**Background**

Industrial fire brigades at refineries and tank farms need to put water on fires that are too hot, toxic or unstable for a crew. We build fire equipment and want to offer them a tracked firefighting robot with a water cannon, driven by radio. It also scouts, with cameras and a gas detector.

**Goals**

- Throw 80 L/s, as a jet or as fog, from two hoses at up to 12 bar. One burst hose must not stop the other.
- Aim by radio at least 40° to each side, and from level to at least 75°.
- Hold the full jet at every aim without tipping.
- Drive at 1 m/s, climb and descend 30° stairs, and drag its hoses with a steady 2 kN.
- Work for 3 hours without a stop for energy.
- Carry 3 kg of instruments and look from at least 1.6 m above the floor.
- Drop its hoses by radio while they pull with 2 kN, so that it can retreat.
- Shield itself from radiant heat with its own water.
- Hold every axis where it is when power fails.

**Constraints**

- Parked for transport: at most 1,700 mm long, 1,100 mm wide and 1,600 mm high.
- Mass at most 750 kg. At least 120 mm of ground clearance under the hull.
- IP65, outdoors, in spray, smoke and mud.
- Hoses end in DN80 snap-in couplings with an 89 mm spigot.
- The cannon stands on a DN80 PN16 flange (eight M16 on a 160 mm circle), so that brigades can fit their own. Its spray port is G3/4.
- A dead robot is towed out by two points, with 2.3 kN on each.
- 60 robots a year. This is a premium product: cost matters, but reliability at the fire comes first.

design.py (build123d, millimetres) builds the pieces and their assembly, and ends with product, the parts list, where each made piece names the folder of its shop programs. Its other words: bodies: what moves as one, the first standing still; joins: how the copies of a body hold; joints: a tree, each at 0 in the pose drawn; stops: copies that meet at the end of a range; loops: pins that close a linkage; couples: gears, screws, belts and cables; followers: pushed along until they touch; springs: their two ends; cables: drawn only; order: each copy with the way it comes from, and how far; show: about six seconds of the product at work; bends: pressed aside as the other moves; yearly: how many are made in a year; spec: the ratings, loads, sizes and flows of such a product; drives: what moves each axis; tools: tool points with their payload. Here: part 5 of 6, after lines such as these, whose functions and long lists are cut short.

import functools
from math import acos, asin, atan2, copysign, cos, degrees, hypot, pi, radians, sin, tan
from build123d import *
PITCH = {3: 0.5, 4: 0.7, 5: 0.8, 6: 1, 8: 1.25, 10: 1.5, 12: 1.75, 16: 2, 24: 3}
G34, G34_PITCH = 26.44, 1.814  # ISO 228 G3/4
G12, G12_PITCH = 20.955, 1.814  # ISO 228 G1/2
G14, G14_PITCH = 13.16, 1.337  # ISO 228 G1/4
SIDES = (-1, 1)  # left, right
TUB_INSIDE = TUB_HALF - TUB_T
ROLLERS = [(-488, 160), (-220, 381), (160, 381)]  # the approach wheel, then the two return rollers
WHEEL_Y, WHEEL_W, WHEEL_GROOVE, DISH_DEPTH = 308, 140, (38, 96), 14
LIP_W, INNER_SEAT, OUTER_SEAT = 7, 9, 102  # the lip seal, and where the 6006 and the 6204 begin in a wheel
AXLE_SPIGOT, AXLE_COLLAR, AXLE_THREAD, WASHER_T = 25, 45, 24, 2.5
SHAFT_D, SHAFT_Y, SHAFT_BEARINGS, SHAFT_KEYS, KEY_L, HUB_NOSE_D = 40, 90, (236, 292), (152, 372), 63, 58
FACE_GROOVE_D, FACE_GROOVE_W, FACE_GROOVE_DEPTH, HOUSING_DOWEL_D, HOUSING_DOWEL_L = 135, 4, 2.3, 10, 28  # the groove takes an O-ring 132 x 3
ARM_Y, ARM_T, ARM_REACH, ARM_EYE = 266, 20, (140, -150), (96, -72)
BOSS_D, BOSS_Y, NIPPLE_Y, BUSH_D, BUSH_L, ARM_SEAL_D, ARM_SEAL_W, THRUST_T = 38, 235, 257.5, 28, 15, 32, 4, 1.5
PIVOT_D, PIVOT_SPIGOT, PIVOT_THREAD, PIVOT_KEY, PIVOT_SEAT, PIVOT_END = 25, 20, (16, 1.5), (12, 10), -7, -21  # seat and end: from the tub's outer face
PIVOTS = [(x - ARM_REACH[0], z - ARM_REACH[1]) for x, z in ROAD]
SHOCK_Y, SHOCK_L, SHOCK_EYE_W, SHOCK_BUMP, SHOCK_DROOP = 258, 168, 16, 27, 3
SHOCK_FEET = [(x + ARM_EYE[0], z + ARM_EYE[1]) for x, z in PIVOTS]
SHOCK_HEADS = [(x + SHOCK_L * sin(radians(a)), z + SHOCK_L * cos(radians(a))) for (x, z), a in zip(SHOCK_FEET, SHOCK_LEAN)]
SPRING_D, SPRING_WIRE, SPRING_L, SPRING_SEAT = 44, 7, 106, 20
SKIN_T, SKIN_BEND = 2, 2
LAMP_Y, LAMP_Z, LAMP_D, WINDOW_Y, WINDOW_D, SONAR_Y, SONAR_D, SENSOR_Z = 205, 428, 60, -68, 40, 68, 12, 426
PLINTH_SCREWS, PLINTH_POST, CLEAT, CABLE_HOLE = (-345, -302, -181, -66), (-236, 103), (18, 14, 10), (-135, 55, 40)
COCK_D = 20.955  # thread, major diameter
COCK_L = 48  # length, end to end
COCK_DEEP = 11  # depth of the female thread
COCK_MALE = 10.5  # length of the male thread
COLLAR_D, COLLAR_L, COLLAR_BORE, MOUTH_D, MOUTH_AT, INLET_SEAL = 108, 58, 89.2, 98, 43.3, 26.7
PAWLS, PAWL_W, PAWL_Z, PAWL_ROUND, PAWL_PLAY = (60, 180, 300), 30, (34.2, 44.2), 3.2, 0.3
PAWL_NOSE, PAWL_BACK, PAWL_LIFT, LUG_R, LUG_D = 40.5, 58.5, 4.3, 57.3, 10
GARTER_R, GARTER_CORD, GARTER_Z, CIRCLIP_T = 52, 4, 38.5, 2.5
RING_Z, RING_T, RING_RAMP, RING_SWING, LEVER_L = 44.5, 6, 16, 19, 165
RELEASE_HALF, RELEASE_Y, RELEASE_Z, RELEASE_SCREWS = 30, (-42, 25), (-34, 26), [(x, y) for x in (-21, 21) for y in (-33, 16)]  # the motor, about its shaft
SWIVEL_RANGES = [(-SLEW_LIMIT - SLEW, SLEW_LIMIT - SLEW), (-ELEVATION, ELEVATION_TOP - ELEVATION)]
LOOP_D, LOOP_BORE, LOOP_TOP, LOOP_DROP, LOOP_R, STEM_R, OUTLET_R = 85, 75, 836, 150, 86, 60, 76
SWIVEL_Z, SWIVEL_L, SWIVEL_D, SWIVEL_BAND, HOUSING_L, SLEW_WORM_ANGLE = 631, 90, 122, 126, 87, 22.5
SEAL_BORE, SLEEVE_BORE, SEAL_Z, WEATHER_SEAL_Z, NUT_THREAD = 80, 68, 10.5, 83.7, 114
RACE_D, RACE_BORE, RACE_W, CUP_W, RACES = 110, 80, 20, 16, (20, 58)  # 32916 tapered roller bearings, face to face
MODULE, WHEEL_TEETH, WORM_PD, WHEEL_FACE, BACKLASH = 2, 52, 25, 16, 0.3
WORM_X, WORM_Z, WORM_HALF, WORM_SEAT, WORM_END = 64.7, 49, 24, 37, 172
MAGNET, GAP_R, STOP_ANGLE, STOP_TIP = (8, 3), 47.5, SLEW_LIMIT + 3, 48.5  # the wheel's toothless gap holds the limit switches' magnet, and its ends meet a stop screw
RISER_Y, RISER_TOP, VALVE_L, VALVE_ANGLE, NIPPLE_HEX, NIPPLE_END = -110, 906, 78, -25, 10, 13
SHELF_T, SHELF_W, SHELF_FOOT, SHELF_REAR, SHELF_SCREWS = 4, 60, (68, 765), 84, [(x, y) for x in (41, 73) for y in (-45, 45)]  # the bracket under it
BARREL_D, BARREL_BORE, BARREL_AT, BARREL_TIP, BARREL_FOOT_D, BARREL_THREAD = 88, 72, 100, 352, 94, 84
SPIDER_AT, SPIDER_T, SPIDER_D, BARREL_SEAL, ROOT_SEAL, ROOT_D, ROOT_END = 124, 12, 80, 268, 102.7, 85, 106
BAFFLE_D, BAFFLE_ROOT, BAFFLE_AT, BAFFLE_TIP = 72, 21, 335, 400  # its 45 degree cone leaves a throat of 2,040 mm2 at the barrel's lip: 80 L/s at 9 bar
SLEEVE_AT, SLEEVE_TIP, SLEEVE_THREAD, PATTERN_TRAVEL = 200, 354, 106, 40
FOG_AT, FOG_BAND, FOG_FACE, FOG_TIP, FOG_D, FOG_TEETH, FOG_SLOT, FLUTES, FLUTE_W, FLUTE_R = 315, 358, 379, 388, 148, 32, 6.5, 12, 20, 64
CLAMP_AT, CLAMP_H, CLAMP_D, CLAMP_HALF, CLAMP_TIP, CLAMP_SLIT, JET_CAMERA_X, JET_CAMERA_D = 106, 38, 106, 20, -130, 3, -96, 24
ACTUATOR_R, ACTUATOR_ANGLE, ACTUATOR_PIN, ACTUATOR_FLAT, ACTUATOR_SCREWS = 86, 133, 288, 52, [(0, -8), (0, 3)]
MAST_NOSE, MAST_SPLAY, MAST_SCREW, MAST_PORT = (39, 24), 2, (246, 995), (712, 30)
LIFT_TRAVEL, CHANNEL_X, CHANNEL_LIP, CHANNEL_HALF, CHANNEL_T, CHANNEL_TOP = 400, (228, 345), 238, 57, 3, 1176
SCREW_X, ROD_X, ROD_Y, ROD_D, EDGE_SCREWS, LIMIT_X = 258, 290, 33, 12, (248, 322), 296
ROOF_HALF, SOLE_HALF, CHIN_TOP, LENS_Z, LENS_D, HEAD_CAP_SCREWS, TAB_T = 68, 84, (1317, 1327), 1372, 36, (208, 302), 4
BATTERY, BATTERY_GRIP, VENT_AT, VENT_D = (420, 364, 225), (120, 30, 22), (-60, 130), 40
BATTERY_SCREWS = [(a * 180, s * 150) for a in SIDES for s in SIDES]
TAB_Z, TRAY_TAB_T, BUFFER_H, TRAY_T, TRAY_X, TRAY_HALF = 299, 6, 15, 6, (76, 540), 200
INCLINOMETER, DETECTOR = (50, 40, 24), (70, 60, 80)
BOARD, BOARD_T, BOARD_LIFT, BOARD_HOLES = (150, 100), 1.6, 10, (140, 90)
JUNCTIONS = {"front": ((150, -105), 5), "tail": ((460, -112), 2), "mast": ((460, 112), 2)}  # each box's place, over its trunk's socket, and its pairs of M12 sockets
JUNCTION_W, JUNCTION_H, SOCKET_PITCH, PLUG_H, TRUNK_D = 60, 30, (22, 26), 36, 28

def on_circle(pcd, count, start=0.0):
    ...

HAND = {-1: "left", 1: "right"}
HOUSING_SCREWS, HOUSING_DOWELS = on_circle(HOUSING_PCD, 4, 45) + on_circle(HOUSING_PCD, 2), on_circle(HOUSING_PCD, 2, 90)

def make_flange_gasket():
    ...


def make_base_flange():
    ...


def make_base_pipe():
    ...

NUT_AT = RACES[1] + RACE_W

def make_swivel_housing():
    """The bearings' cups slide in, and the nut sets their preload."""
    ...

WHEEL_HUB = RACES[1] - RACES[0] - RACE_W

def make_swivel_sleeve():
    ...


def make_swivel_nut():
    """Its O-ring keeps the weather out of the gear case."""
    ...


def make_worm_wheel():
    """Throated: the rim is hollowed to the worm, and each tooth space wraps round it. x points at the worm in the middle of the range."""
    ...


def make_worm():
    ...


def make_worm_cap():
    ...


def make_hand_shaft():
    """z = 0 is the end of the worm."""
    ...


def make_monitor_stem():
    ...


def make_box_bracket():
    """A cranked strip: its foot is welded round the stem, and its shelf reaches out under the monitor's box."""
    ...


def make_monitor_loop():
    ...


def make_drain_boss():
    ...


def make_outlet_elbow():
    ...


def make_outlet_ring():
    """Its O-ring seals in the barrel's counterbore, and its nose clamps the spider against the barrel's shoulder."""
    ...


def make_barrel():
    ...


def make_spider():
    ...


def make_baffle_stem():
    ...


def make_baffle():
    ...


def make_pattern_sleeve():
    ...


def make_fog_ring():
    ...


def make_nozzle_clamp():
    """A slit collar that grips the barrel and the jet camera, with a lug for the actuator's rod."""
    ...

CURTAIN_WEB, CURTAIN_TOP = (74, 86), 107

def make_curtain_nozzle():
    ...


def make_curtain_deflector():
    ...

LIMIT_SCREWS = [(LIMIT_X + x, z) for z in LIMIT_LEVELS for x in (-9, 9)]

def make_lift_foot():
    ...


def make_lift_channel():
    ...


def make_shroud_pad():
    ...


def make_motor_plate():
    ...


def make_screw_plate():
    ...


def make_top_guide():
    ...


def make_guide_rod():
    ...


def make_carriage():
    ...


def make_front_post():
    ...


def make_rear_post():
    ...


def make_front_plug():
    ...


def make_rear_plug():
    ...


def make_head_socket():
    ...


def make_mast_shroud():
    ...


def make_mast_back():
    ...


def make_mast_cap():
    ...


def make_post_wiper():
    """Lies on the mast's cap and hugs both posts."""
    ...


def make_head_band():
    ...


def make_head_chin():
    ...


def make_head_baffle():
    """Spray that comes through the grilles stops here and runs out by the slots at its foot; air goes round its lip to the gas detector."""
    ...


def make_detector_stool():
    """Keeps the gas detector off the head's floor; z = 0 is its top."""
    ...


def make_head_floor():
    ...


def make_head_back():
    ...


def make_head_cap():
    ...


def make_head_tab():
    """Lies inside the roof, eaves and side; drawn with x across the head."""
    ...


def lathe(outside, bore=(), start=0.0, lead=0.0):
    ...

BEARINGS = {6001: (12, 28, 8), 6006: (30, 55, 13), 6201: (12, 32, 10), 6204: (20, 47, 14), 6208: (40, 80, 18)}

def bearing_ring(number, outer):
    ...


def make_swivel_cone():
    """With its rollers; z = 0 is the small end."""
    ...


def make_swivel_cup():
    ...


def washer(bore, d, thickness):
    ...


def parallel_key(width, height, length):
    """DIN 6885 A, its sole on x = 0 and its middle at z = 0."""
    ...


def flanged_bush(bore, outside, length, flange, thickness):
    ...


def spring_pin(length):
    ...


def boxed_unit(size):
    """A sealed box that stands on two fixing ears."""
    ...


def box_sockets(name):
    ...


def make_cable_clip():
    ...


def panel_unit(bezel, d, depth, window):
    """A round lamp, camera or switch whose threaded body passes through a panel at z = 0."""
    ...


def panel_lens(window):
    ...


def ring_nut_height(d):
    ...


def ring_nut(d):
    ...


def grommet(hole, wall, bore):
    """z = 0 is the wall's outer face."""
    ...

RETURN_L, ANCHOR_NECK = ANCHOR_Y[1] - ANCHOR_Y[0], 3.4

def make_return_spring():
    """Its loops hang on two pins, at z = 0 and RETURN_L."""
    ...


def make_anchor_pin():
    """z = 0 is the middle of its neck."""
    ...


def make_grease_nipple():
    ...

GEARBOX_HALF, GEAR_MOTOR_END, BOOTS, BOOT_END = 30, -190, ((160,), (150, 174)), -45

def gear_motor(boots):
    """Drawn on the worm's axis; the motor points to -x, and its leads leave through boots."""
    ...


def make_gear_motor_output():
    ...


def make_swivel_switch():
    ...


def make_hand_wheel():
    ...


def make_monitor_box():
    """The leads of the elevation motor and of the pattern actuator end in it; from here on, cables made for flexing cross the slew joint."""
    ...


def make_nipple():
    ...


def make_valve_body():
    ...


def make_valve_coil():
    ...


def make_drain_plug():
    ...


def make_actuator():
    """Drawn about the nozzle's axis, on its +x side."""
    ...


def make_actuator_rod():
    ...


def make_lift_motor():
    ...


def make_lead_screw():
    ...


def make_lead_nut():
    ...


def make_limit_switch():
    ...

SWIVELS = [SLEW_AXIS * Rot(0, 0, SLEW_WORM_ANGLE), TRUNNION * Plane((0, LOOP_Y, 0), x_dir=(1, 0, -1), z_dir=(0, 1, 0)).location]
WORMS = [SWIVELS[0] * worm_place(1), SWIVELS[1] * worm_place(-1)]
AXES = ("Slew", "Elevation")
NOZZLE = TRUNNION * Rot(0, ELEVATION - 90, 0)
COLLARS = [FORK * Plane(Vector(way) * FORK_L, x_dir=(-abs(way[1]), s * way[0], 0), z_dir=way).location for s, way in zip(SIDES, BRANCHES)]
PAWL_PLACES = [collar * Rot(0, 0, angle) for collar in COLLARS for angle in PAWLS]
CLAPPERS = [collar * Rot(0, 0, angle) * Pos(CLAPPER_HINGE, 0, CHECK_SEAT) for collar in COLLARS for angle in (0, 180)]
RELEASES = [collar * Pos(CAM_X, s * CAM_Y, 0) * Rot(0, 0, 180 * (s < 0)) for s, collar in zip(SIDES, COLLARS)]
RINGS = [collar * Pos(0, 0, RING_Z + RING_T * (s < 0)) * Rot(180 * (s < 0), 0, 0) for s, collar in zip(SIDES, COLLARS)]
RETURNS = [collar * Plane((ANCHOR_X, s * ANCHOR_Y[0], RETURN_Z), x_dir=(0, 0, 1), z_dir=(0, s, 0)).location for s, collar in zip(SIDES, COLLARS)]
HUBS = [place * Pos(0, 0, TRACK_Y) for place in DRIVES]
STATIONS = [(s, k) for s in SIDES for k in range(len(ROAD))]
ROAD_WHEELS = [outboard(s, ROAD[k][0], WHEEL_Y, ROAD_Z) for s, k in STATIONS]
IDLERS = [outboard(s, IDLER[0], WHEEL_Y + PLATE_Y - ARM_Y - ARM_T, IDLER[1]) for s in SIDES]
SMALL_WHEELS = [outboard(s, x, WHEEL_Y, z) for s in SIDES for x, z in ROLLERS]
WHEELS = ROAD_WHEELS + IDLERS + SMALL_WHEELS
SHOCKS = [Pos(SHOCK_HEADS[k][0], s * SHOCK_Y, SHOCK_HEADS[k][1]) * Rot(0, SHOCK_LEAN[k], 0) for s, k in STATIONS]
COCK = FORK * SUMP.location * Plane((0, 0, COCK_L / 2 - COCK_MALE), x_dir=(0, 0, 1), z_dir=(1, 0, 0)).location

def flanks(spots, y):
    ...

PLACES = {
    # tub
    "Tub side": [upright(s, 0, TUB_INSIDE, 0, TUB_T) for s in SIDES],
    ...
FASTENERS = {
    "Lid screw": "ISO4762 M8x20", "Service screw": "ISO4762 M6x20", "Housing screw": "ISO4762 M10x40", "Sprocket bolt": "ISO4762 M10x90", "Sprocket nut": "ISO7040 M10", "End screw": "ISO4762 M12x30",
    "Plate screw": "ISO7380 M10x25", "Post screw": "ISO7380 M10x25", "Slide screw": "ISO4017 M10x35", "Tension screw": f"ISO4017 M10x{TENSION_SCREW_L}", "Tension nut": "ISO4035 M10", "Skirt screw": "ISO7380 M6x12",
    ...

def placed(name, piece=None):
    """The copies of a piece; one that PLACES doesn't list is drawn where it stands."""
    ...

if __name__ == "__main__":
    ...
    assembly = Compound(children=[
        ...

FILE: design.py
        *placed("Cam washer", washer(6.4, 18, 1.6)),  # Cam washer
        *placed("Cam screw"),  # Cam screw
        *placed("Anchor pin", make_anchor_pin()),  # Anchor pin
        *placed("Return spring", make_return_spring()),  # Return spring
        *placed("Flange gasket", make_flange_gasket()),  # Flange gasket
        *placed("Base flange", make_base_flange()),  # Base flange
        *placed("Flange bolt"),  # Flange bolt
        *placed("Base pipe", make_base_pipe()),  # Base pipe
        *placed("Swivel housing", make_swivel_housing()),  # Swivel housing
        *placed("Swivel sleeve", make_swivel_sleeve()),  # Swivel sleeve
        *placed("Swivel nut", make_swivel_nut()),  # Swivel nut
        *placed("Swivel bearing inner", make_swivel_cone()),  # Swivel bearing inner
        *placed("Swivel bearing outer", make_swivel_cup()),  # Swivel bearing outer
        *placed("Swivel O-ring"),  # Swivel O-ring
        *placed("Weather O-ring"),  # Weather O-ring
        *placed("Retaining ring", washer(RACE_BORE - 3.5, RACE_BORE + 8, CIRCLIP_T)),  # Retaining ring
        *placed("Wheel key", parallel_key(6, 6, WHEEL_HUB)),  # Wheel key
        *placed("Worm wheel", make_worm_wheel()),  # Worm wheel
        *placed("Limit magnet", lathe([MAGNET], lead=0.2)),  # Limit magnet
        *placed("Stop screw"),  # Stop screw
        *placed("Grease nipple", make_grease_nipple()),  # Grease nipple
        *placed("Worm", make_worm()),  # Worm
        *placed("Worm bearing inner", bearing_ring(6201, False)),  # Worm bearing inner
        *placed("Worm bearing outer", bearing_ring(6201, True)),  # Worm bearing outer
        *placed("Worm cap", make_worm_cap()),  # Worm cap
        *placed("Worm cap screw"),  # Worm cap screw
        *placed("Slew motor", gear_motor(BOOTS[0])),  # Slew motor
        *placed("Slew motor output", make_gear_motor_output()),  # Slew motor output
        *placed("Elevation motor", gear_motor(BOOTS[1])),  # Elevation motor
        *placed("Elevation motor output", make_gear_motor_output()),  # Elevation motor output
        *placed("Gear motor bolt"),  # Gear motor bolt
        *placed("Hand shaft", make_hand_shaft()),  # Hand shaft
        *placed("Hand wheel", make_hand_wheel()),  # Hand wheel
        *placed("Wheel pin", spring_pin(28)),  # Wheel pin
        *placed("Shaft pin", spring_pin(18)),  # Shaft pin
        *placed("Swivel switch", make_swivel_switch()),  # Swivel switch
        *placed("Switch screw"),  # Switch screw
        *placed("Monitor stem", make_monitor_stem()),  # Monitor stem
        *placed("Monitor loop", make_monitor_loop()),  # Monitor loop
        *placed("Drain boss", make_drain_boss()),  # Drain boss
        *placed("Drain plug", make_drain_plug()),  # Drain plug
        *placed("Nipple", make_nipple()),  # Nipple
        *placed("Valve body", make_valve_body()),  # Valve body
        *placed("Valve coil", make_valve_coil()),  # Valve coil
        *placed("Box bracket", make_box_bracket()),  # Box bracket
        *placed("Monitor box", make_monitor_box()),  # Monitor box
        *placed("Box screw"),  # Box screw
        *placed("Curtain nozzle", make_curtain_nozzle()),  # Curtain nozzle
        *placed("Curtain deflector", make_curtain_deflector()),  # Curtain deflector
        *placed("Outlet elbow", make_outlet_elbow()),  # Outlet elbow
        *placed("Outlet ring", make_outlet_ring()),  # Outlet ring
        *placed("Barrel", make_barrel()),  # Barrel
        *placed("Baffle stem", make_baffle_stem()),  # Baffle stem
        *placed("Baffle", make_baffle()),  # Baffle
        *placed("Fog ring", make_fog_ring()),  # Fog ring
        *placed("Root O-ring"),  # Root O-ring
        *placed("Spider", make_spider()),  # Spider
        *placed("Stem nut"),  # Stem nut
        *placed("Barrel O-ring"),  # Barrel O-ring
        *placed("Pattern sleeve", make_pattern_sleeve()),  # Pattern sleeve
        *placed("Actuator", make_actuator()),  # Actuator
        *placed("Actuator rod", make_actuator_rod()),  # Actuator rod
        *placed("Actuator screw"),  # Actuator screw
        *placed("Nozzle clamp", make_nozzle_clamp()),  # Nozzle clamp
        *placed("Clamp screw"),  # Clamp screw
        *placed("Jet camera", lathe([((8, JET_CAMERA_D), -CLAMP_H - 12), (JET_CAMERA_D, 0)], start=-CLAMP_H - 30)),  # Jet camera
        *placed("Jet camera bezel", lathe([(JET_CAMERA_D - 2, 14)], [(0, 10), (14, 14)])),  # Jet camera bezel
        *placed("Lift foot", make_lift_foot()),  # Lift foot
        *placed("Foot screw"),  # Foot screw
        *placed("Lift channel", make_lift_channel()),  # Lift channel
        *placed("Mast shroud", make_mast_shroud()),  # Mast shroud
        *placed("Mast back", make_mast_back()),  # Mast back
        *placed("Mast cap", make_mast_cap()),  # Mast cap
        *placed("Head band", make_head_band()),  # Head band
        *placed("Head chin", make_head_chin()),  # Head chin
        *placed("Head floor", make_head_floor()),  # Head floor
        *placed("Head back", make_head_back()),  # Head back
        *placed("Head baffle", make_head_baffle()),  # Head baffle
        *placed("Head cap", make_head_cap()),  # Head cap
        *placed("Shroud pad", make_shroud_pad()),  # Shroud pad
        *placed("Shroud screw"),  # Shroud screw
        *placed("Post wiper", make_post_wiper()),  # Post wiper
        *placed("Port plug", grommet(MAST_PORT[1], SKIN_T, 0)),  # Port plug
        *placed("Cable clip", make_cable_clip()),  # Cable clip
        *placed("Clip screw"),  # Clip screw
        *placed("Clip nut"),  # Clip nut
        *placed("Motor plate", make_motor_plate()),  # Motor plate
        *placed("Lift motor", make_lift_motor()),  # Lift motor
        *placed("Lift motor shaft", lathe([(8, 22)], start=-10)),  # Lift motor shaft
        *placed("Lift motor screw"),  # Lift motor screw
        *placed("Coupling", lathe([(23, 28)], [(8, 13), (10, 28)])),  # Coupling
        *placed("Screw plate", make_screw_plate()),  # Screw plate
        *placed("Screw bearing inner", bearing_ring(6001, False)),  # Screw bearing inner
        *placed("Screw bearing outer", bearing_ring(6001, True)),  # Screw bearing outer
        *placed("Lead screw", make_lead_screw()),  # Lead screw
        *placed("Lead nut", make_lead_nut()),  # Lead nut
        *placed("Lead nut screw"),  # Lead nut screw
        *placed("Guide rod", make_guide_rod()),  # Guide rod
        *placed("Rod screw"),  # Rod screw
        *placed("Rod bush", flanged_bush(ROD_D, ROD_D + 2, 12, 20, 1)),  # Rod bush
        *placed("Stop collar", lathe([(28, 11)], [(ROD_D, 11)], lead=0.3)),  # Stop collar
        *placed("Top guide", make_top_guide()),  # Top guide
        *placed("Edge screw"),  # Edge screw
        *placed("Limit switch", make_limit_switch()),  # Limit switch
        *placed("Limit screw"),  # Limit screw
        *placed("Carriage", make_carriage()),  # Carriage
        *placed("Front post", make_front_post()),  # Front post
        *placed("Rear post", make_rear_post()),  # Rear post
        *placed("Front plug", make_front_plug()),  # Front plug
        *placed("Rear plug", make_rear_plug()),  # Rear plug
        *placed("Plug screw"),  # Plug screw
        *placed("Head socket", make_head_socket()),  # Head socket
        *placed("Socket screw"),  # Socket screw
        *placed("Head screw"),  # Head screw
        *placed("Head tab", make_head_tab()),  # Head tab
        *placed("Head cap screw"),  # Head cap screw
        *placed("Head camera", panel_unit(LENS_D + 12, LENS_D, 60, 24)),  # Head camera
        *placed("Head camera lens", panel_lens(24)),  # Head camera lens
        *placed("Head camera nut", ring_nut(LENS_D)),  # Head camera nut
        *placed("Detector stool", make_detector_stool()),  # Detector stool
        *placed("Gas detector", boxed_unit(DETECTOR)),  # Gas detector
        *placed("Detector screw"),  # Detector screw
    ])


# ================================================================ the product
RED, YELLOW, BLACK, GREY, ANODISED = "#c8201c paint", "#e6c019 paint", "black paint", "#4a4c4e paint", "#17181a anodised aluminium"
S235, S355, DC01, INOX, ALU = "mild steel S235", "structural steel S355", "steel DC01", "stainless steel 304", "aluminium 6061-T6"
MADE = [
    (S235, BLACK, "Tub floor, Tub side, Tub rim, Bulkhead, Battery hatch, Tray tab, Tow eye, Lid, Sprocket spacer, Sprocket disc, Antenna bracket"),
    (S235, BLACK, "Lift foot, Lift channel, Shroud pad, Motor plate, Carriage, Front post, Rear post, Front plug, Rear plug"),
    (S355, BLACK, "Pivot socket, Shock pin, Side plate, Idler slide, Slide tongue, Tension block, Arm plate, Arm boss, Bearing housing"),
    (S355, GREY, "Idler"),
    (S235, "zinc steel", "Pin spacer, End washer"),
    (S235, "blackened steel", "Skirt post, Hand shaft"),
    ("alloy steel 42CrMo4", "blackened steel", "Drive shaft, Worm, Sprocket"),
    ("alloy steel 42CrMo4", "zinc steel", "Long axle, Short axle"),
    ("stainless steel 420", "stainless steel", "Pivot pin"),
    ("steel C45", "blackened steel", "Sprocket hub"),
    (ALU, GREY, "Road wheel, Roller, Wheel cap, Roller cap"),
    (ALU, ANODISED, "Barrel, Baffle, Pattern sleeve, Fog ring, Nozzle clamp, Curtain nozzle, Curtain deflector"),
    (ALU, "aluminium", "Screw plate, Tray"),
    (ALU, RED, "Worm cap"),
    (ALU, BLACK, "Service plate, Drive hatch, Head socket"),
    ("rubber NR", "#2c2c2c rubber", "Road tyre, Roller tyre"),
    ("rubber EPDM", "black rubber", "Lid gasket, Service gasket, Hatch gasket, Flange gasket, Post wiper"),
    (DC01, RED, "Left skirt, Right skirt, Left side panel, Right side panel, Left haunch, Right haunch, Hood, Tail panel, Deck panel, Plinth"),
    (DC01, RED, "Mast shroud, Mast back, Mast cap, Head band, Head chin, Head back, Head baffle"),
    (DC01, YELLOW, "Left shoulder strip, Right shoulder strip, Nose panel, Head floor, Head cap"),
    (S235, RED, "Deck frame, Plinth cleat, Plinth post, Head tab, Detector stool"),
    (INOX, RED, "Main pipe, Pipe flange, Pedestal leg, Leg gusset, Pipe saddle, Inlet fork, Inlet collar, Base flange, Base pipe, Swivel housing, Swivel sleeve"),
    (INOX, RED, "Monitor stem, Monitor loop, Box bracket, Drain boss, Outlet elbow, Outlet ring, Sensor boss, Release plate"),
    (INOX, "stainless steel", "Spider, Baffle stem, Guide rod, Release ring, Release cam"),
    ("phosphor bronze", "bronze", "Hose pawl"),
    ("phosphor bronze", RED, "Swivel nut"),
    ("acetal (POM)", "black plastic", "Top guide"),
    ("FR4", "green", "Control board"),
]


def thread(male, d, pitch, start, end, at=(0, 0)):
    return {"male": male, "d": d, "pitch": pitch, "from": [*at, start], "to": [*at, end]}


def unit(name, finish, grams, material="steel", **more):
    return {"bought": name, "finish": finish, "grams": grams, "material": material, **more}


def bearing(name, number, grams=0, steel="bearing steel"):
    label = f"deep groove ball bearing {number}-2RS, {' x '.join(map(str, BEARINGS[number]))}" + ", stainless" * ("stainless" in steel)
    return {f"{name} bearing {ring}": unit(label, "steel", round(grams * share), steel) if grams else {"bought": f"BEARING {number}"} for ring, share in (("inner", 0.3), ("outer", 0.7))}


TRACTION = ("brushless traction gear motor 48 V 2 kW 3000 rpm, 6.4 N m, 12.8 peak, with Hall sensors, spring-applied 18 N m brake with hand release, "
            "and planetary and spiral bevel reducer 35:1, frame 140, hollow shaft 40")
COIL_OVER = "coil-over shock absorber, 168 mm between eyes, 30 mm stroke, spring 70 N/mm, free length 119"
GEAR_MOTOR = "right-angle bevel gear motor 24 V {}, hollow shaft 12, with absolute multi-turn encoder and a terminal head, IP67"
LIFT_MOTOR = "lift motor with a planetary gear 14:1 and absolute multi-turn encoder, 24 V 2.8 A, 420 rpm, 0.8 N m, IP67"
LEAD_SCREW = "stainless trapezoidal lead screw Tr16 x 4 with machined ends and bronze flange nut"
PATTERN_ACTUATOR = "electric linear actuator 24 V 1 A, 750 N, 8 mm/s, stroke 40, with end switches, IP67"

RELEASE_MOTOR = "self-parking gear motor 24 V 1 A, 3 rpm, 20 N m, with a 10 mm square shaft and a terminal head, IP67"
CHECK_VALVE = "dual-plate insert check valve DN80, PN16, stainless with EPDM seat and closing springs"
TAPER_BEARING = f"tapered roller bearing 32916, {RACE_BORE} x {RACE_D} x {RACE_W}"
VALVE, JET_CAMERA = "solenoid valve 2/2 G3/4, 24 V 12 W, 16 bar, closed at rest, stainless", "bullet camera 24 mm, 12 V 2 W, IP68"
LAMP, NOSE_VIEW, HEAD_VIEW = "LED headlamp 24 V 10 W, M60 body, IP67", "infrared camera and thermometer 12 V 3 W, M40 body, IP67", "infrared camera with microphone 12 V 3 W, M36 body, IP67"
DRAIN_COCK = "mini ball valve G1/2, male to female, T handle, 15 bar"
PANEL_THREAD = {"Headlamp": (LAMP_D, 1.5), "Nose camera": (WINDOW_D, 1.5), "Sonar": (SONAR_D, 1), "Head camera": (LENS_D, 1.5), "Panel": (22, 1),
                "Isolator": (40, 1.5), "Vent": (VENT_D, 1.5), "Trunk": (TRUNK_D, 1.5)}


def through_panel(kind):
    return {"threads": [thread(True, *PANEL_THREAD[kind], 0, -16)]}


BOUGHT = {
    **{name: {"bought": size} for name, size in FASTENERS.items()},
    **{name: {"bought": FASTENERS[name], "material": "stainless steel A2", "finish": "stainless steel"}
       for name in "Hem screw, Deck screw, Plinth screw, Shroud screw, Head cap screw, Head screw, Clamp screw, Switch screw, Worm cap screw, Gear motor bolt, Stem nut, Cap screw".split(", ")
       + "Release screw, Cam screw, Stop screw, Clip screw, Clip nut, Lid screw, Junction screw, Bracket screw, Leg screw, Saddle screw, Foot screw".split(", ")
       + "Limit screw, Edge screw, Rod screw, Lead nut screw, Lift motor screw, Flange bolt, Hatch screw, Battery screw, Resistor screw, Plug screw, Socket screw, Detector screw".split(", ")},
    **{name: {"bought": size, "material": "rubber EPDM"} for name, size in FASTENERS.items() if size.startswith("ORING")},
    **bearing("Root", 6006, 116), **bearing("Tip", 6204), **bearing("Worm", 6201), **bearing("Screw", 6001, 22, "stainless steel 440C"), **bearing("Shaft", 6208, 370),
    "Swivel bearing inner": unit(TAPER_BEARING, "steel", 370, "bearing steel"), "Swivel bearing outer": unit(TAPER_BEARING, "steel", 190, "bearing steel"),
    "Wheel seal": unit(f"rotary shaft seal {AXLE_COLLAR} x 55 x {LIP_W}, type AS, double lip", "black rubber", 9, "rubber FKM"),
    "Wheel washer": unit("washer ISO 7092 M16, 17 x 28 x 2.5, 300 HV", "zinc steel", 7.6), "Cam washer": unit("washer ISO 7093 M6, 6.4 x 18 x 1.6", "stainless steel", 2.8, INOX),
    "Hem shim": unit("self-adhesive horseshoe shim for M5, 2 mm, from a set of 0.5 to 4", "stainless steel", 3.5, INOX),
    "Track": unit("endless rubber track 150 x 72 x 43, flame-retardant, with steel cords and cores", "#2a2a2b rubber", 24000, "rubber"),
    "Track reducer": unit(TRACTION, GREY, 19000, threads=[thread(False, 10, PITCH[10], TUB_INSIDE, TUB_INSIDE - 20, at) for at in HOUSING_SCREWS]),
    "Track output": unit(TRACTION, "steel", 1450), "Track motor": unit(TRACTION, BLACK, 13000), **dict.fromkeys(["Left brake", "Right brake"], unit(TRACTION, "zinc steel", 2700)),
    "Shaft seal": unit(f"rotary shaft seal {HUB_NOSE_D} x 72 x 8, type AS, double lip", "black rubber", 20, "rubber NBR"),
    "Shaft key": unit(f"parallel key DIN6885 A 12 x 8 x {KEY_L}", "steel", 46), "Wheel key": unit(f"parallel key DIN6885 A 6 x 6 x {WHEEL_HUB}", "steel", 5),
    "Housing dowel": {"bought": f"ISO2338 {HOUSING_DOWEL_D}x{HOUSING_DOWEL_L}"},
    "Arm seal": unit(f"grease seal {PIVOT_D} x {ARM_SEAL_D} x {ARM_SEAL_W}, single lip", "black rubber", 2, "rubber NBR"),
    "Thrust washer": unit(f"bronze thrust washer {PIVOT_D + 1} x 44 x {THRUST_T}", "bronze", 13, "bronze"),
    "Pivot washer": unit("washer ISO 7093 M10, 10.5 x 30 x 2.5, 300 HV", "zinc steel", 12), "Slide washer": unit("hardened washer DIN 6340 M10, 10.5 x 28 x 4", "zinc steel", 16),
    "Arm bush": unit(f"wrapped bronze bush {PIVOT_D} x {BUSH_D} x {BUSH_L} with grease pockets", "bronze", 16, "bronze"), "Rod bush": unit("flanged composite bush 12 x 14 x 12, flange 20", "bronze", 5, "bronze"),
    "Shock body": unit(COIL_OVER, "black paint", 330), "Shock rod": unit(COIL_OVER, "chrome", 220), "Shock spring": unit(COIL_OVER, "zinc steel", 270, "spring steel"),
    "Shoulder screw": unit("shoulder screw ISO 7379 12 x 16, M10", "blackened steel", 38, threads=[thread(True, 10, PITCH[10], 0, -16)]),
    "Battery": unit("LiFePO4 battery 48 V 120 Ah in a steel box, with BMS, thermistors, short-circuit cut-out, plug, fused charge port and two grips", "#23408e paint", 70000,
                    threads=[thread(False, 8, PITCH[8], 0, 14, at) for at in BATTERY_SCREWS]),
    "Tray buffer": unit("rubber buffer mount 20 x 15, M6 stud and M6 socket", "black rubber", 18, threads=[thread(True, 6, 1, 0, -10), thread(False, 6, 1, BUFFER_H, BUFFER_H - 7)]),
    "Inverter": unit("brushless motor inverter 48 V, 50 A rated, 100 A peak, CAN, with brake output and chopper", "aluminium", 1100, "aluminium"),
    "Converter": unit("DC-DC converter 48 V to 24 V 25 A and 12 V 3 A, with remote on", "aluminium", 600, "aluminium"),
    "Radio": unit("data and video radio with encoder, 12 V 8 W", "black paint", 180, "aluminium"),
    "Contactor": unit("two-pole DC contactor 200 A with precharge and terminal bars, coil 24 V", "black plastic", 400, "plastic"), "Fuse": unit("two-way fuse block 80 V, 125 A and 15 A", "black plastic", 140, "plastic"),
    "Brake resistor": unit("aluminium-clad resistor 2 ohm 500 W, 2.5 kW for 10 s, with thermal switch", "aluminium", 1100, "aluminium"),
    "Inclinometer": unit("two-axis inclinometer 24 V 1 W, CAN", "aluminium", 110, "aluminium"),
    "Battery vent": unit("pressure relief vent M40 x 1.5 for battery boxes, with flame arrester, opens at 50 mbar, IP67", "black plastic", 70, "plastic", **through_panel("Vent")),
    "Board standoff": unit("hexagon standoff M3 x 10, male and female", "brass", 2, "brass", threads=[thread(True, 3, 0.5, 0, -6), thread(False, 3, 0.5, BOARD_LIFT, BOARD_LIFT - 7)]),
    "Gland": unit("brass cable gland M20 x 1.5, IP68", "nickel", 35, "brass", threads=[thread(True, 20, 1.5, 0, -10)]),
    **{f"{kind} grommet": {"bought": f"cable grommet for a {hole} mm hole", "material": "rubber EPDM", "finish": "black rubber"} for kind, hole in (("Bulkhead", 44), ("Plinth", CABLE_HOLE[2]), ("Head", 14))},
    **{piece: unit(f"distribution box with {2 * JUNCTIONS[name][1]} keyed M12 power and signal sockets and a 26-pole plug in its base, IP67", "grey plastic", grams, "plastic",
                   threads=[thread(True, 12, 1, JUNCTION_H, JUNCTION_H + 10, at) for at in box_sockets(name)]) for piece, name, grams in (("Front box", "front", 280), ("Rear box", "tail", 150))},
    "Lead plug": unit("keyed M12 plug, moulded onto its lead, IP67", "black plastic", 14, "plastic", threads=[thread(False, 12, 1, 0, 10.5)]),
    "Trunk socket": unit("26-pole bulkhead socket M28 x 1.5, 7.5 A a contact, with angled outlet, IP67", "nickel", 90, "brass", threads=[thread(True, TRUNK_D, 1.5, 0, 16)]),
    "Port plug": {"bought": f"blind grommet for a {MAST_PORT[1]} mm hole", "material": "rubber EPDM", "finish": "black rubber"},
    "Cable clip": unit("rubber-lined P-clip DIN 3016, 6 x 12", "stainless steel", 5, INOX),
    **{f"{kind} antenna {part}": unit(f"whip antenna {band} on an M16 feed-through socket", finish, grams, **more)
       for kind, band in (("Short", "2.4 GHz"), ("Long", "433 MHz"), ("Video", "1.4 GHz")) for part, finish, grams, more in (("base", "chrome", 150, {"threads": [thread(True, 16, 1.5, 0, -10)]}), ("whip", "black paint", 25, {}))},
    "Beacon": unit("LED beacon 24 V 2 W, M16 stem", "#d01818 plastic", 70, "PC", threads=[thread(True, 16, 1.5, 0, -10)]),
    "Headlamp": unit(LAMP, "black paint", 220, "aluminium", **through_panel("Headlamp")), "Headlamp lens": unit(LAMP, "clear", 25, "glass"),
    "Nose camera": unit(NOSE_VIEW, "black paint", 140, "aluminium", **through_panel("Nose camera")), "Nose camera window": unit(NOSE_VIEW, "chrome", 10, "glass"),
    "Head camera": unit(HEAD_VIEW, "stainless steel", 160, **through_panel("Head camera")), "Head camera lens": unit(HEAD_VIEW, "#20242c plastic", 6, "glass"),
    "Sonar": unit("ultrasonic obstacle sensor M12, 24 V", "black plastic", 20, "plastic", **through_panel("Sonar")),
    "Stop button": unit("emergency stop button 22 mm, two break contacts, IP67", "red plastic", 60, "plastic", **through_panel("Panel")),
    "Key switch": unit("key switch 22 mm, IP67", "chrome", 70, **through_panel("Panel")), "Charge socket": unit("charge socket 22 mm, 60 V 25 A, with cap", "black plastic", 40, "plastic", **through_panel("Panel")),
    "Isolator": unit("battery isolator 60 V 200 A, lockable, M40 body, IP67", "red plastic", 260, "plastic", **through_panel("Isolator")),
    "Brake release": unit("twist-lock pull knob M22 with two Bowden cables and a positive-opening break contact 24 V 3 A, sealed", "black plastic", 135, **through_panel("Panel")),
    **{f"{kind} nut": unit(f"ring nut M{d} x {pitch}", "nickel", round(0.6 * d), "brass", threads=[thread(False, d, pitch, 0, ring_nut_height(d))]) for kind, (d, pitch) in PANEL_THREAD.items()},
    "Pipe elbow": unit("butt-weld elbow EN 10253 90 deg, 88.9 x 3.2, R114", RED, 1220, INOX),
    "Pressure sensor": unit("pressure transmitter 0 to 16 bar, G1/4, 24 V, 4 to 20 mA, IP67", "stainless steel", 110, INOX, threads=[thread(True, G14, G14_PITCH, 0, -12)]),
    "Pressure switch": unit("pressure switch G1/4, break contact 24 V 4 A that opens above 0.5 bar, proof to 16 bar, IP67", "stainless steel", 110, INOX, threads=[thread(True, G14, G14_PITCH, 0, -12)]),
    "Check valve": unit(CHECK_VALVE, "stainless steel", 210, INOX), "Clapper": unit(CHECK_VALVE, "stainless steel", 44, INOX),
    "Garter spring": unit("garter spring, an endless extension spring 4 x 0.6, free bore 90", "stainless steel", 9, "stainless spring steel", flexible=True),
    "Return spring": unit("extension spring 11 x 1, free length 45, 0.23 N/mm, initial tension 4 N", "stainless steel", 8, "stainless spring steel"),
    "Anchor pin": unit("grooved pin with neck DIN 1469 C 5 x 15", "stainless steel", 2, INOX),
    "Release motor": unit(RELEASE_MOTOR, BLACK, 700, "aluminium", threads=[thread(False, 6, 1, RELEASE_Z[1], RELEASE_Z[1] - 12, at) for at in RELEASE_SCREWS]),
    "Release motor output": unit(RELEASE_MOTOR, "stainless steel", 48, INOX, threads=[thread(False, 6, 1, RING_Z + RING_T - 0.2, RING_Z + RING_T - 14)]),
    **{name: unit(f"spiral retaining ring for {seat}, {CIRCLIP_T} thick", "stainless steel", 28, "stainless spring steel", flexible=True)
       for name, seat in (("Retaining ring", f"a shaft of {RACE_BORE}"), ("Ring circlip", f"a shaft of {MOUTH_D}"), ("Check circlip", f"a bore of {COLLAR_BORE:.0f}"))},
    "Worm wheel": unit(f"throated worm wheel, module {MODULE}, {WHEEL_TEETH} teeth, single right-hand start, CuSn12, supplied bored, keyed and gapped", "bronze", 440, "phosphor bronze"),
    **dict.fromkeys(["Grease nipple", "Arm nipple"], unit("grease nipple M6, DIN 71412 A", "stainless steel", 3, INOX, threads=[thread(True, 6, 1, 0, -5.5)])),
    **{f"{axis} {part}": unit(GEAR_MOTOR.format(rating), *look) for axis, rating in zip(AXES, ("2.9 A, 210 rpm, 2.3 N m", "2.1 A, 88 rpm, 3.9 N m"))
       for part, look in (("motor", ("#232325 paint", 2100, "aluminium")), ("motor output", ("steel", 130)))},
    "Limit magnet": {"bought": f"MAGNET {MAGNET[0]}x{MAGNET[1]}"},
    "Swivel switch": unit("magnetic limit switch 24 V in a stainless shell, IP68", "stainless steel", 25),
    "Hand wheel": unit("solid disc hand wheel 125, cast aluminium, bore 12", BLACK, 320, "aluminium"),
    "Wheel pin": unit("spring pin ISO 8752 4 x 28", "steel", 2, "spring steel"), "Shaft pin": unit("spring pin ISO 8752 4 x 18", "steel", 1, "spring steel"),
    "Drain cock": unit(DRAIN_COCK, "nickel", 95, "brass", threads=[{"male": s < 0, "d": COCK_D, "pitch": G12_PITCH, "from": [s * COCK_L / 2, 0, 0], "to": [s * (COCK_L / 2 - length), 0, 0]}
                                                                   for s, length in zip(SIDES, (COCK_MALE, COCK_DEEP))]),
    "Drain cock handle": unit(DRAIN_COCK, "red paint", 8, "aluminium"),
    "Drain plug": unit("screw plug DIN 908 G1/4", RED, 14, INOX, threads=[thread(True, G14, G14_PITCH, 0, -10)]),
    "Nipple": unit("hexagon nipple G3/4", "stainless steel", 75, INOX, threads=[thread(True, G34, G34_PITCH, 0, -NIPPLE_END), thread(True, G34, G34_PITCH, NIPPLE_HEX, NIPPLE_HEX + NIPPLE_END)]),
    "Valve body": unit(VALVE, "stainless steel", 650, INOX, threads=[thread(False, G34, G34_PITCH, 0, NIPPLE_END + 2), thread(False, G34, G34_PITCH, VALVE_L, VALVE_L - NIPPLE_END - 2)]),
    "Monitor box": unit("junction box for the monitor's drives, 175 x 140 x 70, with a radio for service data, IP66", "black paint", 900, "aluminium", threads=[thread(False, 5, 0.8, 0, 10, at) for at in SHELF_SCREWS]),
    "Valve coil": unit(VALVE, "black plastic", 220, "plastic"),
    "Actuator": unit(PATTERN_ACTUATOR, BLACK, 520, "aluminium"),
    "Actuator rod": unit(PATTERN_ACTUATOR, BLACK, 90, threads=[thread(True, 8, PITCH[8], CLAMP_AT + CLAMP_H, CLAMP_AT + CLAMP_H - 14)]),
    "Jet camera": unit(JET_CAMERA, BLACK, 70, "aluminium"), "Jet camera bezel": unit(JET_CAMERA, "stainless steel", 20),
    "Lift motor": unit(LIFT_MOTOR, "zinc steel", 630, threads=[thread(False, 4, PITCH[4], 0, -8, at) for at in on_circle(32, 4, 45)]), "Lift motor shaft": unit(LIFT_MOTOR, "steel", 12),
    "Coupling": unit("clamp shaft coupling 8 x 10, 23 x 28", "aluminium", 28, "aluminium"),
    "Stop collar": unit("slit clamp collar 12 x 28 x 11, stainless", "stainless steel", 40, INOX),
    "Lead screw": unit(LEAD_SCREW, "stainless steel", 760, INOX), "Lead nut": unit(LEAD_SCREW, "bronze", 240, "bronze"),
    "Limit switch": unit("inductive limit switch 24 V, range 4 mm, 28 x 10 x 7, IP67", "#e07818 plastic", 8, "plastic", threads=[thread(False, 3, PITCH[3], 0, 7, (x - LIMIT_X, 0)) for x, _ in LIMIT_SCREWS[:2]]),
    "Gas detector": unit("six-channel gas detector 24 V 4 W behind a water-repellent membrane, IP66", "grey plastic", 650, "plastic"),
}

# Threads where two made pieces screw together
THREADS = {
    "Pivot socket": [thread(False, *PIVOT_THREAD, PIVOT_SEAT, PIVOT_END)], "Pivot pin": [thread(True, *PIVOT_THREAD, PIVOT_END, PIVOT_SEAT - 2.5)],
    "Swivel housing": [thread(False, NUT_THREAD, 1.5, HOUSING_L, NUT_AT)], "Swivel nut": [thread(True, NUT_THREAD, 1.5, HOUSING_L + 1, NUT_AT + 1)],
    "Outlet ring": [thread(True, BARREL_THREAD, 1.5, SPIDER_AT - 3, ROOT_END + 2.5)], "Barrel": [thread(False, BARREL_THREAD, 1.5, ROOT_END, SPIDER_AT - 2.5)],
    "Pattern sleeve": [thread(True, SLEEVE_THREAD, 2, FOG_AT + 28, FOG_AT + 4)], "Fog ring": [thread(False, SLEEVE_THREAD, 2, FOG_AT, FOG_AT + 29)],
    "Baffle stem": [thread(True, 12, PITCH[12], BAFFLE_AT + 22, BAFFLE_AT + 3.5)], "Baffle": [thread(False, 12, PITCH[12], BAFFLE_AT, BAFFLE_AT + 25)],
    "Curtain nozzle": [thread(False, 8, PITCH[8], *CURTAIN_WEB[::-1])], "Curtain deflector": [thread(True, 8, PITCH[8], CURTAIN_WEB[0] + 1, CURTAIN_WEB[1] - 2.5)],
    "Monitor stem": [thread(False, G34, G34_PITCH, RISER_TOP - LOOP_TOP, RISER_TOP - LOOP_TOP - 18, (0, RISER_Y))],
}
PIECES = {name: {"folder": name.lower().replace(" ", "_"), "material": material, "finish": finish, **({"threads": THREADS[name]} if name in THREADS else {})}
          for material, finish, names in MADE for name in names.split(", ")} | BOUGHT


def of(names, share=0, shares=1):
    """Copy names: of each named piece, the given one of so many equal shares of its copies."""
    counts = {name: len(PLACES.get(name, [0])) // shares for name in names.split(", ")}
    return [f"{name}-{share * count + k + 1}" for name, count in counts.items() for k in range(count)]


def point(place, *local):
    return [round(v, 3) for v in (place * Pos(*local or (0, 0, 0))).position]


def way(place, *local):
    return [round(b - a, 6) for a, b in zip(place.position, (place * Pos(*local or (0, 0, 1))).position)]


ARMS, ALL_WHEELS, BIG_WHEELS = len(STATIONS), len(WHEELS), len(ROAD_WHEELS + IDLERS)
STATION_NAMES = [f"{HAND[s]} {k + 1}" for s, k in STATIONS]
WHEEL_NAMES = [f"road wheel {name}" for name in STATION_NAMES] + [f"idler {HAND[s]}" for s in SIDES] + [f"roller {HAND[s]} {k + 1}" for s in SIDES for k in range(len(ROLLERS))]
WHEEL_SIDES = [int(place.position.Y > 0) for place in WHEELS]


def wheel_parts(k):
    """Hub, tyres and cap of a wheel."""
    if k < ARMS:
        return f"Road wheel-{k + 1}", of("Road tyre", k, ARMS), f"Wheel cap-{k + 1}"
    if k < BIG_WHEELS:
        return f"Idler-{k - ARMS + 1}", [], f"Wheel cap-{k + 1}"
    return f"Roller-{k - BIG_WHEELS + 1}", of("Roller tyre", k - BIG_WHEELS, len(SMALL_WHEELS)), f"Roller cap-{k - BIG_WHEELS + 1}"


SWIVEL_ROTOR = "Swivel sleeve, Swivel bearing inner, Swivel O-ring, Retaining ring, Wheel key, Worm wheel, Limit magnet"
SWIVEL_STATOR = "Swivel housing, Swivel nut, Weather O-ring, Stop screw, Grease nipple, Swivel bearing outer, Worm bearing outer, Worm cap, Worm cap screw, Gear motor bolt, Swivel switch, Switch screw"
WORM_SHAFT = "Worm, Worm bearing inner, Hand wheel, Wheel pin"
BODIES = {
    "hull": ["Tub floor-1"],
    **{f"sprocket {HAND[s]}": of("Track output, Drive shaft, Shaft bearing inner, Shaft key, Sprocket hub, Sprocket, Sprocket spacer, Sprocket disc, Sprocket bolt, Sprocket nut, End washer, End screw", k, 2) for k, s in enumerate(SIDES)},
    **{f"arm {name}": of("Arm plate, Arm boss, Arm bush, Arm seal, Thrust washer, Arm nipple, Shoulder screw", k, ARMS) + [f"Long axle-{k + 1}"] + of("Axle nut, Root bearing inner, Tip bearing inner, Wheel washer, Wheel nut", k, ALL_WHEELS) for k, name in enumerate(STATION_NAMES)},
    **{f"shock {name}": of("Shock body, Shock spring", k, ARMS) for k, name in enumerate(STATION_NAMES)},
    **{f"shock rod {name}": of("Shock rod", k, ARMS) for k, name in enumerate(STATION_NAMES)},
    **{name: [wheel_parts(k)[0], *wheel_parts(k)[1], wheel_parts(k)[2], *of("Root bearing outer, Tip bearing outer, Wheel seal, Cap screw", k, ALL_WHEELS)] for k, name in enumerate(WHEEL_NAMES)},
    "turret": of(SWIVEL_ROTOR, 0, 2) + of(SWIVEL_STATOR, 1, 2) + of("Elevation motor, Monitor stem, Monitor loop, Box bracket, Monitor box, Box screw, Drain boss, Drain plug, Nipple, Valve body, Valve coil, Curtain nozzle, Curtain deflector"),
    "slew worm": of(WORM_SHAFT, 0, 2) + ["Slew motor output-1", "Shaft pin-1"],
    "elevation worm": of(WORM_SHAFT, 1, 2) + ["Elevation motor output-1", "Hand shaft-1", "Shaft pin-2", "Shaft pin-3"],
    "nozzle": of(SWIVEL_ROTOR, 1, 2) + of("Outlet elbow, Outlet ring, Root O-ring, Spider, Stem nut, Baffle stem, Baffle, Barrel, Barrel O-ring, Nozzle clamp, Clamp screw, Jet camera, Jet camera bezel, Actuator rod"),
    "sleeve": of("Pattern sleeve, Fog ring, Actuator, Actuator screw"),
    **{f"release {HAND[s]}": of("Release motor output, Release cam, Cam washer, Cam screw", k, 2) for k, s in enumerate(SIDES)},
    **{f"ring {HAND[s]}": [f"Release ring-{k + 1}", f"Anchor pin-{2 * k + 2}"] for k, s in enumerate(SIDES)},
    **{f"pawl {k + 1}": [copy] for k, copy in enumerate(of("Hose pawl"))},
    **{f"clapper {k + 1}": [copy] for k, copy in enumerate(of("Clapper"))},
    "drain": of("Drain cock handle"),
    "lift screw": of("Lift motor shaft, Coupling, Lead screw, Screw bearing inner"),
    "head": of("Carriage, Lead nut, Lead nut screw, Rod bush, Front post, Rear post, Front plug, Rear plug, Head floor, Head band, Head chin, Head back, Head tab, Head cap, Head cap screw, Head screw, Head grommet")
    + of("Head camera, Head camera lens, Head camera nut, Head baffle, Detector stool, Gas detector, Detector screw, Head socket, Socket screw, Plug screw"),
}


def arm_angle(k, shortened):
    """How far arm k has swung up when its shock absorber is shorter by so much."""
    eye, head = hypot(*ARM_EYE), (SHOCK_HEADS[k][0] - PIVOTS[k][0], SHOCK_HEADS[k][1] - PIVOTS[k][1])
    apart = [acos((eye**2 + hypot(*head)**2 - length**2) / (2 * eye * hypot(*head))) for length in (SHOCK_L, SHOCK_L - shortened)]
    return round(degrees(apart[0] - apart[1]), 2)


def hinge(name, on, place, axis=None, **more):
    return {"name": name, "type": "hinge", "on": on, "moves": name, "at": point(place), "axis": axis or way(place), **more}


ROLL_AXIS, SWING_AXIS = [0, -1, 0], [0, -1, 0]
# The idler slides 38 mm in its slot, but is screwed fast once the track is tight, so the tensioner is no joint here
# The pattern sleeve's travel ends at the actuator's own end switches; slew, elevation and lift end at their limit switches, and their encoders keep count of the hand wheels.
# A few degrees past each switch, the ends of a worm wheel's gap meet the stop screw, long before the monitor can touch anything.
JOINTS = [
    *(hinge(f"sprocket {HAND[s]}", "hull", place, ROLL_AXIS) for s, place in zip(SIDES, HUBS)),
    *(hinge(f"arm {name}", "hull", place, SWING_AXIS, range=[arm_angle(k, -SHOCK_DROOP), arm_angle(k, SHOCK_BUMP)]) for name, place, (_, k) in zip(STATION_NAMES, flanks(PIVOTS, SHOCK_Y), STATIONS)),
    *(hinge(f"shock {name}", "hull", place, SWING_AXIS) for name, place in zip(STATION_NAMES, SHOCKS)),
    *({**hinge(f"shock rod {name}", f"shock {name}", place, range=[-SHOCK_DROOP, SHOCK_BUMP]), "type": "slide"} for name, place in zip(STATION_NAMES, SHOCKS)),
    *(hinge(name, f"arm {STATION_NAMES[k]}" if k < ARMS else "hull", WHEELS[k] * Pos(0, 0, WHEEL_W / 2), ROLL_AXIS) for k, name in enumerate(WHEEL_NAMES)),
    {**hinge("slew", "hull", SWIVELS[0] * Pos(0, 0, WORM_Z), range=list(SWIVEL_RANGES[0])), "moves": "turret"},
    hinge("slew worm", "hull", WORMS[0]),
    {**hinge("elevation", "turret", SWIVELS[1] * Pos(0, 0, WORM_Z), range=list(SWIVEL_RANGES[1])), "moves": "nozzle"},
    hinge("elevation worm", "turret", WORMS[1]),
    {**hinge("pattern", "nozzle", NOZZLE * Pos(0, 0, ACTUATOR_PIN), range=[0, PATTERN_TRAVEL]), "type": "slide", "moves": "sleeve"},
    {**hinge("lift", "hull", PLACES["Lead nut"][0], range=[0, LIFT_TRAVEL]), "type": "slide", "moves": "head"},
    hinge("lift screw", "hull", PLACES["Lead nut"][0]),
    *(hinge(f"release {HAND[s]}", "hull", place * Pos(0, 0, RELEASE_Z[1] - 10), way(place, 0, 0, s)) for s, place in zip(SIDES, RELEASES)),
    *(hinge(f"ring {HAND[s]}", "hull", place * Pos(0, 0, RING_T / 2), range=[0, RING_SWING]) for s, place in zip(SIDES, RINGS)),
    *({**hinge(f"pawl {k + 1}", "hull", place * Pos(MOUTH_D / 2, 0, sum(PAWL_Z) / 2), way(place, 1, 0, 0), range=[0, PAWL_LIFT]), "type": "slide"} for k, place in enumerate(PAWL_PLACES)),
    *(hinge(f"clapper {k + 1}", "hull", place, way(place, 0, 1, 0), range=[0, 90], holds_by="load") for k, place in enumerate(CLAPPERS)),
    hinge("drain", "hull", COCK, range=[0, 90], holds_by=of("Drain cock, Drain cock handle")),
]


def joined(how, first, others):
    return [[first, other, how] for other in (of(others) if isinstance(others, str) else others)]


def paired(how, first, second):
    """Each copy of the second piece joined to the copy of the first that it belongs to."""
    return [[a, b, how] for k, a in enumerate(of(first)) for b in of(second, k, len(of(first)))]


# Plate and pipe are MAG and TIG welded, the skins are TIG welded at their corners; tyres, magnets and the wiper are bonded.
# The bearing at a worm's driven end goes in first; both its rings are sliding fits, set with a retaining compound that can be parted.
# The other is pressed onto the worm on the bench and slides into the housing with it, so nothing is pressed through a bearing or a motor.
# Screws and thin nuts are set with thread locker, with sealant where their holes open into the tub or the waterway; swivels, arms, lead screw, pawls and O-rings are greased
# The head's cap is bedded on a sealant that stays soft, and the brake resistors on heat sink paste; the faces that the track drives clamp are left unpainted
JOINS = [
    *joined("weld", "Tub floor-1", "Tub side, Bulkhead, Tow eye"), *joined("weld", "Tub rim-1", "Tub side, Tub floor"),
    *paired("weld", "Tub side", "Pivot socket, Shock pin"), *paired("press", "Tub side", "Housing dowel"), *([f"Tub side-{k % 2 + 1}", tab, "weld"] for k, tab in enumerate(of("Tray tab"))),
    *paired("weld", "Arm plate", "Arm boss"), *paired("press", "Arm boss", "Arm bush, Arm seal"), *paired("weld", "Side plate", "Tension block"), *paired("weld", "Idler slide", "Slide tongue"),
    *paired("glue", "Road wheel", "Road tyre"), *paired("glue", "Roller", "Roller tyre"), *paired("press", "Bearing housing", "Shaft seal"),
    *([wheel_parts(k)[0], ring, "press"] for k in range(ALL_WHEELS) for ring in of("Root bearing outer, Tip bearing outer, Wheel seal", k, ALL_WHEELS)),
    *paired("press", "Bearing housing", "Shaft bearing outer"), *paired("press", "Drive shaft", "Shaft bearing inner"),
    *([f"Worm-{k + 1}", f"Worm bearing inner-{2 * k + 1}", "press"] for k in range(len(SWIVELS))),
    *([f"{seat}-{k + 1}", f"Worm bearing {ring}-{2 * k + 2}", "glue"] for k in range(len(SWIVELS)) for seat, ring in (("Swivel housing", "outer"), ("Worm", "inner"))),
    *(join for hand in ("Left", "Right") for join in [*joined("weld", f"{hand} shoulder strip-1", f"{hand} side panel, {hand} haunch, Hood"), *joined("weld", f"{hand} side panel-1", "Nose panel, Tail panel"),
                                                      *joined("weld", f"{hand} haunch-1", "Tail panel, Deck frame")]),
    *joined("weld", "Hood-1", "Nose panel, Plinth cleat, Plinth post"),
    *joined("weld", "Main pipe-1", "Pipe elbow, Inlet fork, Pipe saddle, Sensor boss"), *joined("weld", "Pipe flange-1", "Pipe elbow, Pedestal leg"), *joined("weld", "Inlet fork-1", "Inlet collar"),
    *paired("weld", "Pedestal leg", "Leg gusset"), *paired("glue", "Worm wheel", "Limit magnet"),
    *paired("press", "Inlet collar", "Check valve"), ["Mast cap-1", "Post wiper-1", "glue"],
    *paired("weld", "Inlet collar", "Release plate"), *([f"{holder}-{k + 1}", f"Anchor pin-{2 * k + n}", "press"] for k in range(2) for n, holder in ((1, "Release plate"), (2, "Release ring"))),
    *joined("weld", "Base pipe-1", ["Base flange-1", "Swivel housing-1"]), *joined("weld", "Monitor stem-1", ["Swivel sleeve-1", "Monitor loop-1", "Box bracket-1"]),
    *joined("weld", "Monitor loop-1", ["Swivel housing-2", "Drain boss-1"]), *joined("weld", "Outlet elbow-1", ["Swivel sleeve-2", "Outlet ring-1"]),
    *paired("press", "Hand wheel", "Wheel pin"), *([hub, pin, "press"] for hub, pin in zip(of("Slew motor output, Elevation motor output, Hand shaft"), of("Shaft pin"))), *joined("clamp", "Nozzle clamp-1", "Barrel, Jet camera"),
    *joined("weld", "Lift channel-1", "Lift foot, Motor plate, Shroud pad"), *joined("weld", "Carriage-1", "Front post, Rear post"), *joined("press", "Carriage-1", "Rod bush"),
    ["Front post-1", "Front plug-1", "weld"], *joined("clamp", "Coupling-1", "Lift motor shaft, Lead screw"), *paired("clamp", "Stop collar", "Guide rod"),
    ["Screw plate-1", "Screw bearing outer-1", "press"], ["Lead screw-1", "Screw bearing inner-1", "press"],
    *joined("weld", "Mast shroud-1", "Mast back, Mast cap"), *joined("weld", "Head band-1", "Head floor, Head back, Head chin, Head tab"), *joined("weld", "Head floor-1", "Head baffle, Detector stool"),
]

# ---------------------------------------------------------------- how it moves
SHOCK_PAIRS = [of("Shock rod, Shock body", k, ARMS) for k in range(ARMS)]
LOOPS = [{"between": [f"shock rod {name}", f"arm {name}"], "at": point(place), "axis": SWING_AXIS} for name, place in zip(STATION_NAMES, flanks(SHOCK_FEET, SHOCK_Y))]
SPRINGS = [{"copy": f"Shock spring-{k + 1}", "from": [f"shock {name}", point(place, 0, 0, -SPRING_SEAT)], "to": [f"shock rod {name}", point(place, 0, 0, -SPRING_SEAT - SPRING_L)]}
           for k, (name, place) in enumerate(zip(STATION_NAMES, SHOCKS))]
SPRINGS += [{"copy": f"Return spring-{k + 1}", "from": ["hull", point(place)], "to": [f"ring {HAND[s]}", point(place, 0, 0, RETURN_L)]} for k, (s, place) in enumerate(zip(SIDES, RETURNS))]
LOWER_PAWLS = [[k for k in range(len(PAWLS) * n, len(PAWLS) * (n + 1)) if way(PAWL_PLACES[k], 1, 0, 0)[2] < 0.1] for n in range(len(COLLARS))]
SPRINGS += [{"copy": f"Garter spring-{n + 1}", **{end: [f"pawl {k + 1}", point(PAWL_PLACES[k], GARTER_R + GARTER_CORD / 2, 0, GARTER_Z)] for end, k in zip(("from", "to"), pawls)}}
            for n, pawls in enumerate(LOWER_PAWLS)]  # a garter spring pulls all three pawls together; this is its arc between the lower two
FOLLOWERS = [*({"joint": f"ring {HAND[s]}", "between": of("Release ring, Release cam", k, 2), "toward": -1} for k, s in enumerate(SIDES)),
             *({"joint": f"pawl {k + 1}", "between": [pawl, f"Release ring-{k // len(PAWLS) + 1}"], "toward": -1} for k, pawl in enumerate(of("Hose pawl")))]
BENDS = [[f"Garter spring-{k // len(PAWLS) + 1}", pawl] for k, pawl in enumerate(of("Hose pawl"))]
STOPS = [{"joint": joint["name"], "at": end, "between": SHOCK_PAIRS[k]} for k, name in enumerate(STATION_NAMES)
         for joint in JOINTS if joint["name"] in (f"arm {name}", f"shock rod {name}") for end in joint["range"]] + [{"joint": "lift", "at": LIFT_TRAVEL, "between": ["Rod bush-1", "Stop collar-1"]}]
# The pattern actuator is turned round: its rod is fast to the clamp, and its case moves with the sleeve.
COUPLES = [
    *({"follows": name, "drive": f"sprocket {HAND[SIDES[side]]}", "between": [(wheel_parts(k)[1] or wheel_parts(k))[0], f"Sprocket-{side + 1}"], "belt": f"Track-{side + 1}"}
      for k, (name, side) in enumerate(zip(WHEEL_NAMES, WHEEL_SIDES))),
    {"follows": "slew worm", "drive": "slew", "ratio": -WHEEL_TEETH, "between": ["Worm-1", "Worm wheel-1"]},
    {"follows": "elevation worm", "drive": "elevation", "ratio": WHEEL_TEETH, "between": ["Worm-2", "Worm wheel-2"]},
    {"follows": "lift screw", "drive": "lift", "ratio": -360 / 4, "between": ["Lead screw-1", "Lead nut-1"], "unit": True},
]
# Tracks: 6.4 and 12.8 N m x 35 x 0.95; 86 rpm is 1.23 m/s. Together they pull 3.1 kN, and 6.2 kN at the peak; a skid turn asks 2.6 kN, and a 30 degree stair 3.6 kN for a short while.
# Worms: the motor's torque x 52 x 0.4. Lift: 0.8 N m on a lead of 4, at 0.35. A release motor could free a hose that pulls with 12 kN, hence the pressure switch; a hand on the lever, with 45 N, one that pulls with 300 N.
# The peaks of the small drives are what the board's current limits allow: 3.5 A for slew and lift, 2.7 A for elevation, 1.4 A for the pattern. Worms and screws lock themselves.
DRIVEN = [
    *({"joint": f"sprocket {HAND[s]}", "by": of("Track motor, Track output", k, 2), "rated": 213, "peak": 426, "speed": 514, "brake": True} for k, s in enumerate(SIDES)),
    {"joint": "slew", "by": of("Slew motor, Slew motor output"), "rated": 48, "peak": 58, "speed": 24},
    {"joint": "elevation", "by": of("Elevation motor, Elevation motor output"), "rated": 81, "peak": 104, "speed": 10},
    {"joint": "pattern", "by": of("Actuator rod, Actuator"), "rated": 750, "peak": 1000, "speed": 8},
    {"joint": "lift", "by": of("Lift motor, Lift motor shaft"), "rated": 440, "peak": 550, "speed": 28},
    *({"joint": f"release {HAND[s]}", "by": of("Release motor, Release motor output", k, 2), "rated": 20, "peak": 20, "speed": 18} for k, s in enumerate(SIDES)),
]


# ---------------------------------------------------------------- order of assembly
OUT, IN, RADIAL = (0, 0, 1), (0, 0, -1), (1, 0, 0)

def place_of(copy):
    name, number = copy.rsplit("-", 1)
    return PLACES.get(name, [Location()])[int(number) - 1]


def put(copies, direction=None, travel=0, **more):
    step = {"put": of(copies) if isinstance(copies, str) else copies, **more}
    return [step | {"from": list(direction), "travel": travel} if direction else step]


def fit(copies, travel, local=OUT):
    """Steps that bring each copy in along an axis of its own."""
    ways = {}
    for copy in of(copies) if isinstance(copies, str) else copies:
        ways.setdefault(tuple(way(place_of(copy), *local)), []).append(copy)
    return [step for direction, same in ways.items() for step in put(same, direction, travel)]


def moves(place, *legs):
    """A path of straight moves, each given in the place's axes."""
    return [way(place, *leg) for leg in legs]


def sidestep(copies, lift, hub, travel):
    """Steps for screws that come in from the side, toward the hub's axis, and then drop into their holes."""
    def away(copy):
        spot = (hub.inverse() * place_of(copy)).position
        return Vector(spot.X, spot.Y).normalized() * travel

    return [step for copy in copies for step in put([copy], path=moves(hub, (0, 0, lift), away(copy)))]


def through_hatch(copies, lift, inward, up):
    """Steps for parts that come down near the middle, go outward, and then on along their own axis."""
    return [step for copy in copies for step in put([copy], path=[way(place_of(copy), 0, 0, lift), [0, inward * (1 if place_of(copy).position.Y < 0 else -1), 0], [0, 0, up]])]


def group(name, steps, direction=None, travel=0, **more):
    return [{"group": name, "steps": steps}] + put([f"@{name}"], direction, travel, **more)


def rings(kind, k, count):
    return of(f"{kind} bearing inner, {kind} bearing outer", k, count)
